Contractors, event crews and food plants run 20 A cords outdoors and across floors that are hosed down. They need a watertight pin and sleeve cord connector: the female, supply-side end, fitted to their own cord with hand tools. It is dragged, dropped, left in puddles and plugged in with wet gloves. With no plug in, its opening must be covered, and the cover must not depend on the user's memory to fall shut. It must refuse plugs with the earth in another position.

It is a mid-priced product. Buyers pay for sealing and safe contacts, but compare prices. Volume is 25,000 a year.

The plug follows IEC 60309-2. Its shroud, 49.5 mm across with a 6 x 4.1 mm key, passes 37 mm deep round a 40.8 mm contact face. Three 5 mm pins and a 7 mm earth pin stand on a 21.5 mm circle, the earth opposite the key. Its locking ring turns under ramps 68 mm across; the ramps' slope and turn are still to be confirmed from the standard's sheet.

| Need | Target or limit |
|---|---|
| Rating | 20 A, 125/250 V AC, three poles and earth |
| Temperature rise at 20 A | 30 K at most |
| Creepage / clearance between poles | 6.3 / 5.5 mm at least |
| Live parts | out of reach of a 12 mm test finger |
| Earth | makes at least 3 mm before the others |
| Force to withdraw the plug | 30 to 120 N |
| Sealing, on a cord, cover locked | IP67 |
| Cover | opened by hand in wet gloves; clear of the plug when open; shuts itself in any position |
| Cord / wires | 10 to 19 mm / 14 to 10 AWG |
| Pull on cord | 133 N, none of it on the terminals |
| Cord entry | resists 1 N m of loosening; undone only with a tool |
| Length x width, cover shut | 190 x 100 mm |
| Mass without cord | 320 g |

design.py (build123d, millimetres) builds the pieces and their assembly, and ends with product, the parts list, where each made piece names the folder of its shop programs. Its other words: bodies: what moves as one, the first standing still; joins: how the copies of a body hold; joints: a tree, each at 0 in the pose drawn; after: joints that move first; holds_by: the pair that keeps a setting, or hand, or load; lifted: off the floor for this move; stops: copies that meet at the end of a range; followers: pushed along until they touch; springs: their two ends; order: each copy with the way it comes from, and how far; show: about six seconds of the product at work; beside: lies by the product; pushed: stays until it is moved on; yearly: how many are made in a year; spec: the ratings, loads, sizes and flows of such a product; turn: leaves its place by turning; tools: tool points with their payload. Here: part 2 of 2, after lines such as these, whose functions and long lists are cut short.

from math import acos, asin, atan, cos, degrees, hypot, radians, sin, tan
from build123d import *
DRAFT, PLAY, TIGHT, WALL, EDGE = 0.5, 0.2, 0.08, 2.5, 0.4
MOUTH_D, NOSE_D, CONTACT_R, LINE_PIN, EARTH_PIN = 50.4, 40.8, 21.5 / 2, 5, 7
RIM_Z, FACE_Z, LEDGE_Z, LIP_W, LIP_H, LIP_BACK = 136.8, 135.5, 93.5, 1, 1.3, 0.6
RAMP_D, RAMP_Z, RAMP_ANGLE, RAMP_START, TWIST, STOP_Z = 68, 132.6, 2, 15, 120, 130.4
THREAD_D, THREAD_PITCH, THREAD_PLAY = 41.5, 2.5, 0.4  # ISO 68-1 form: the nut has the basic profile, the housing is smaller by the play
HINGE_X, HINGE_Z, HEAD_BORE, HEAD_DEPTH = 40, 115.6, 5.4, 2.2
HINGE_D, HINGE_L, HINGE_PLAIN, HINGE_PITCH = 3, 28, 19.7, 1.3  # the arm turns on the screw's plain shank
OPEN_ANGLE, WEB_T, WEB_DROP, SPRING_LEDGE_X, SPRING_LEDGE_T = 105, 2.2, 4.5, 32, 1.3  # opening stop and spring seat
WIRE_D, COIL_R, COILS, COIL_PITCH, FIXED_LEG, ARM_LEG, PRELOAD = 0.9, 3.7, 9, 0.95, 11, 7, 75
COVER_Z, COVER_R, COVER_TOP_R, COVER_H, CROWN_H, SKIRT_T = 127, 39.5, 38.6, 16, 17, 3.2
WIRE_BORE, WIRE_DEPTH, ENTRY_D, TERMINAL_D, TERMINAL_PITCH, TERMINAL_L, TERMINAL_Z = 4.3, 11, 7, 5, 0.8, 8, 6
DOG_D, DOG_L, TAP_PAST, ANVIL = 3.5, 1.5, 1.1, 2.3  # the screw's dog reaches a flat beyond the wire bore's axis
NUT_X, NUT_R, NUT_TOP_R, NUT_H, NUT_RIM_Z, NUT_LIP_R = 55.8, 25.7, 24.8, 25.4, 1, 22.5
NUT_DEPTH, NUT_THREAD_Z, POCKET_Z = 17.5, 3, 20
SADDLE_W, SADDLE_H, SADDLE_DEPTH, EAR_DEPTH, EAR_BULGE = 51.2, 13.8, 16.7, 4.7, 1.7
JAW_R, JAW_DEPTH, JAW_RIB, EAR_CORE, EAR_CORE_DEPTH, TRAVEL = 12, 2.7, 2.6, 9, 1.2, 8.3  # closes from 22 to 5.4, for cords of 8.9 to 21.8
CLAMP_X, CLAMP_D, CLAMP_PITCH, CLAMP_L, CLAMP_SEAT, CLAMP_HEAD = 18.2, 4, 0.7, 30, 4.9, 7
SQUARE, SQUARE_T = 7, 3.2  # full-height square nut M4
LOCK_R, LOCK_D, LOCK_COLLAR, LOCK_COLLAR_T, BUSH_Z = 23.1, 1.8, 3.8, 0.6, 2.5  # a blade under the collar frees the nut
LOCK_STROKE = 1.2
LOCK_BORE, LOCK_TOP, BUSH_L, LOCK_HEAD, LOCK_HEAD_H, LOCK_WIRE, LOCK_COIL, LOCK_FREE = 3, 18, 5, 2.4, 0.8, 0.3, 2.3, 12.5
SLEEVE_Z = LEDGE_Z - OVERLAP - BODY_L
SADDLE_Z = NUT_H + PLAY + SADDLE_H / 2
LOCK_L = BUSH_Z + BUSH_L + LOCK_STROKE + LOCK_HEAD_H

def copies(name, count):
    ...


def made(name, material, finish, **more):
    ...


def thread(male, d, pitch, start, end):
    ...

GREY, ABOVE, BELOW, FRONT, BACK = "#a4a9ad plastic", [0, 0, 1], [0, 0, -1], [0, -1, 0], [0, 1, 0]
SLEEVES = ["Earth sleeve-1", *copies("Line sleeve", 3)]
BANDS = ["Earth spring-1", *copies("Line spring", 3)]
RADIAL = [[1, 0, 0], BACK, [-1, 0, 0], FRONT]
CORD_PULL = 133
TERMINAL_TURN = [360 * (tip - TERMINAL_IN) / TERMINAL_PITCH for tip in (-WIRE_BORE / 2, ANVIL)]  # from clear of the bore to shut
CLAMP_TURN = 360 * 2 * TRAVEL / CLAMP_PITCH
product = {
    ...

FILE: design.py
    "pieces": {
        **made("Housing", "PA6", "#f5480f plastic"),
        **made("Cover", "PA6", GREY, set=True),
        **made("Cover arm", "PA6-GF30", GREY),
        **made("Cover gasket", "rubber NBR", "black rubber"),
        **made("Cover pivot", "brass C260", "nickel"),
        **made("Arm spring", "stainless spring steel 301", "stainless steel"),
        **made("Contact carrier", "PA6-GF30 V0", "black plastic"),
        **made("Carrier cap", "PA6-GF30 V0", "black plastic"),
        **made("Earth sleeve", "brass C360", "nickel"),
        **made("Line sleeve", "brass C360", "nickel"),
        **made("Earth spring", "stainless spring steel 301", "stainless steel", flexible=True),
        **made("Line spring", "stainless spring steel 301", "stainless steel", flexible=True),
        **made("Grommet", "rubber NBR", "black rubber"),
        **made("Thrust washer", "PA6", GREY),
        **made("Gland nut", "PA6", GREY, threads=thread(False, THREAD_D, THREAD_PITCH, NUT_THREAD_Z, NUT_DEPTH - 1)),
        **made("Clamp saddle", "PA6-GF30", GREY),
        **made("Lock pin", "stainless steel 304", "stainless steel", set=True),
        **made("Lock bush", "brass C360", "nickel"),
        **made("Lock spring", "stainless steel 304", "stainless steel"),
        "Hinge screw": {"bought": "pan head screw for plastics 3x28, part-threaded, stainless", "material": "stainless steel 304", "finish": "stainless steel",
                        "threads": thread(True, HINGE_D, -HINGE_PITCH, -HINGE_PLAIN, -HINGE_L)},
        "Spring arbor": {"bought": "round spacer M3 x 8, bore 3.2, outside 6, nylon", "material": "PA6", "finish": "white plastic"},
        "Carrier screw": {"bought": "TAPPING 3.5x13", "finish": "stainless steel"},
        "Terminal screw": {"bought": "socket set screw M5x8, half dog point, stainless", "material": "stainless steel 303", "finish": "stainless steel",
                           "threads": thread(True, TERMINAL_D, TERMINAL_PITCH, 0, DOG_L - TERMINAL_L)},
        "Clamp screw": {"bought": "combination head screw M4x30, stainless", "material": "stainless steel 303", "finish": "stainless steel",
                        "threads": thread(True, CLAMP_D, CLAMP_PITCH, 0, -CLAMP_L)},
        "Square nut": {"bought": "square nut M4, 7 x 3.2, stainless", "material": "stainless steel 304", "finish": "stainless steel",
                       "threads": thread(False, CLAMP_D, CLAMP_PITCH, 0, SQUARE_T)},
    },
    "bodies": {
        "housing": ["Housing-1"],
        "arm": ["Cover arm-1"],
        "cover": ["Cover-1", "Cover gasket-1", "Cover pivot-1"],
        "front saddle": ["Clamp saddle-1", "Square nut-1"],
        "back saddle": ["Clamp saddle-2", "Square nut-2"],
        "front screw": ["Clamp screw-1"],
        "back screw": ["Clamp screw-2"],
        "lock pin": ["Lock pin-1"],
        **{f"terminal {k + 1}": [screw] for k, screw in enumerate(copies("Terminal screw", 4))},
    },
    "joins": [
        ["Cover-1", "Cover gasket-1", "stake"],
        ["Cover pivot-1", "Cover-1", "press"], ["Lock bush-1", "Gland nut-1", "press"],
        ["Grommet-1", "Housing-1", "press"], ["Thrust washer-1", "Grommet-1", "press"], ["Contact carrier-1", "Carrier cap-1", "snap"],
        *[[nut, saddle, "press"] for nut, saddle in zip(copies("Square nut", 2), copies("Clamp saddle", 2))],
        *[[band, contact, "snap"] for band, contact in zip(BANDS, SLEEVES)],
    ],
    "joints": [
        {"name": "lid", "type": "hinge", "on": "housing", "moves": "arm", "at": [HINGE_X, 0, HINGE_Z], "axis": BACK, "range": [0, OPEN_ANGLE], "after": {"twist": TWIST}},
        {"name": "twist", "type": "hinge", "on": "arm", "moves": "cover", "at": [0, 0, COVER_Z + CROWN_H], "axis": ABOVE, "range": [0, TWIST],
         "holds_by": ["Cover gasket-1", "Housing-1"]},
        {"name": "centring", "type": "slide", "on": "housing", "moves": "back saddle", "at": [NUT_X, SADDLE_DEPTH, NUT_H], "axis": FRONT, "range": [-TRAVEL, TRAVEL]},
        {"name": "jaw", "type": "slide", "on": "back saddle", "moves": "front saddle", "at": [NUT_X, -TRAVEL, SADDLE_Z], "axis": BACK, "range": [0, 2 * TRAVEL]},
        {"name": "front screw", "type": "screw", "on": "back saddle", "moves": "front screw", "at": [NUT_X - CLAMP_X, TRAVEL + CLAMP_SEAT, SADDLE_Z], "axis": BACK,
         "pitch": CLAMP_PITCH, "range": [0, CLAMP_TURN], "after": {"centring": TRAVEL}},
        {"name": "back screw", "type": "screw", "on": "front saddle", "moves": "back screw", "at": [NUT_X + CLAMP_X, -TRAVEL - CLAMP_SEAT, SADDLE_Z], "axis": FRONT,
         "pitch": CLAMP_PITCH, "range": [0, CLAMP_TURN], "after": {"centring": TRAVEL, "front screw": CLAMP_TURN}},
        {"name": "lock", "type": "slide", "on": "housing", "moves": "lock pin", "at": [NUT_X, -LOCK_R, BUSH_Z], "axis": ABOVE, "range": [-LOCK_STROKE, PLAY],
         "lifted": True},
        # the terminal screws are turned with the insert drawn out of the housing
        *[{"name": f"terminal {k + 1}", "type": "screw", "on": "housing", "moves": f"terminal {k + 1}", "axis": [-x, -y, 0], "pitch": TERMINAL_PITCH,
           "at": [x * (CONTACT_R + WIRE_BORE), y * (CONTACT_R + WIRE_BORE), SLEEVE_Z + TERMINAL_Z], "range": TERMINAL_TURN} for k, (x, y, _) in enumerate(RADIAL)],
    ],
    "followers": [{"joint": "jaw", "between": ["Clamp saddle-1", "Clamp screw-1"], "pushed": True}],  # both screws close the jaw, turned by turns
    "stops": [
        {"joint": "lid", "at": OPEN_ANGLE, "between": ["Cover arm-1", "Housing-1"]},
        {"joint": "twist", "at": 0, "between": ["Cover-1", "Housing-1"]},
        {"joint": "twist", "at": TWIST, "between": ["Cover-1", "Housing-1"]},
        {"joint": "centring", "at": TRAVEL, "between": ["Clamp saddle-2", "Gland nut-1"]},
        {"joint": "centring", "at": -TRAVEL, "between": ["Clamp saddle-1", "Gland nut-1"]},
        {"joint": "lock", "at": -LOCK_STROKE, "between": ["Lock pin-1", "Lock bush-1"]},
        {"joint": "lock", "at": PLAY, "between": ["Lock pin-1", "Lock bush-1"]},
    ],
    "springs": [
        {"copy": "Arm spring-1", "from": ["housing", [HINGE_X - FIXED_LEG, -COILS * COIL_PITCH / 2, HINGE_Z + COIL_R]],
         "to": ["arm", [HINGE_X + ARM_LEG, COILS * COIL_PITCH / 2, HINGE_Z + COIL_R]]},
        {"copy": "Lock spring-1", "from": ["housing", [NUT_X, -LOCK_R, LOCK_TOP]], "to": ["lock pin", [NUT_X, -LOCK_R, LOCK_L]]},
    ],
    "order": [
        {"put": ["Housing-1"]},
        *[{"group": f"contact {k + 1}", "steps": [
            {"put": [SLEEVES[k]]}, {"put": [BANDS[k]], "from": ABOVE, "travel": 10},
            {"put": [f"Terminal screw-{k + 1}"], "from": RADIAL[k], "travel": 10}]} for k in range(4)],
        {"group": "insert", "steps": [
            {"put": ["Carrier cap-1"]}, *[{"put": [f"@contact {k + 1}"], "from": ABOVE, "travel": 30} for k in range(4)],
            {"put": ["Contact carrier-1"], "from": ABOVE, "travel": 40}]},
        {"put": ["@insert"], "from": ABOVE, "travel": 70},
        {"put": copies("Carrier screw", 2), "from": ABOVE, "travel": 60},
        {"put": ["Grommet-1"], "from": BELOW, "travel": 45},
        {"put": ["Thrust washer-1"], "from": BELOW, "travel": 10},
        {"group": "cap", "steps": [{"put": ["Cover-1"]}, {"put": ["Cover gasket-1"], "from": BELOW, "travel": 20}]},
        {"put": ["@cap"], "from": ABOVE, "travel": 20, "turn": {"at": [0, 0, COVER_Z], "axis": ABOVE, "angle": TWIST}},
        {"group": "coil", "steps": [{"put": ["Arm spring-1"]}, {"put": ["Spring arbor-1"], "from": FRONT, "travel": 12}]},
        {"put": ["@coil"], "from": [1, 0, 0], "travel": 20},
        {"put": ["Cover arm-1"], "from": [1, 0, 0], "travel": 60},
        {"put": ["Hinge screw-1"], "from": FRONT, "travel": 30},
        {"put": ["Cover pivot-1"], "from": ABOVE, "travel": 12},
        {"put": ["Gland nut-1"], "from": [1, 0, 0], "travel": 30},
        {"group": "plunger", "steps": [{"put": ["Lock bush-1"]}, {"put": ["Lock pin-1"], "from": BELOW, "travel": 12}]},
        *[{"put": [name], "from": BELOW, "travel": 20} for name in ("Lock spring-1", "@plunger")],
        *[{"group": f"jaw-{k + 1}", "steps": [{"put": [f"Clamp saddle-{k + 1}"]}, {"put": [f"Square nut-{k + 1}"], "from": way, "travel": 25}]}
          for k, way in enumerate((FRONT, BACK))],
        *[{"put": [f"{name}-{k + 1}"], "from": way, "travel": 45} for name in ("@jaw", "Clamp screw") for k, way in enumerate((FRONT, BACK))],
    ],
    "show": [
        {"move": {"twist": TWIST}, "seconds": 1},
        {"move": {"lid": OPEN_ANGLE}, "seconds": 1.3},
        {"move": {"centring": 0.9 * TRAVEL, "front screw": 0.9 * CLAMP_TURN, "back screw": 0.9 * CLAMP_TURN}, "seconds": 2},
        {"move": {"lid": 0}, "seconds": 0.8},
        {"move": {"twist": 0}, "seconds": 1},
    ],
    "beside": ["Gland nut-1"],
    "spec": {
        "mates": [["Housing-1", "CEE 16 4 socket", [0, 0, FACE_Z], ABOVE]],
        "swap": {"pull": BELOW, "grip": "Housing-1", "release": "twist", "live": True, "tools": False},  # the twist is that of the plug's ring
        "volts": 250, "amps": 20, "hz": 60, "ka": 200, "watts_lost": 0.6, "ip": 67, "grams": 285,  # 200 kA only behind the supply's fuse, IP67 only on a cord and locked
        "loads": [{"on": saddle, "newtons": CORD_PULL / 2, "way": ABOVE} for saddle in copies("Clamp saddle", 2)],
    },
}
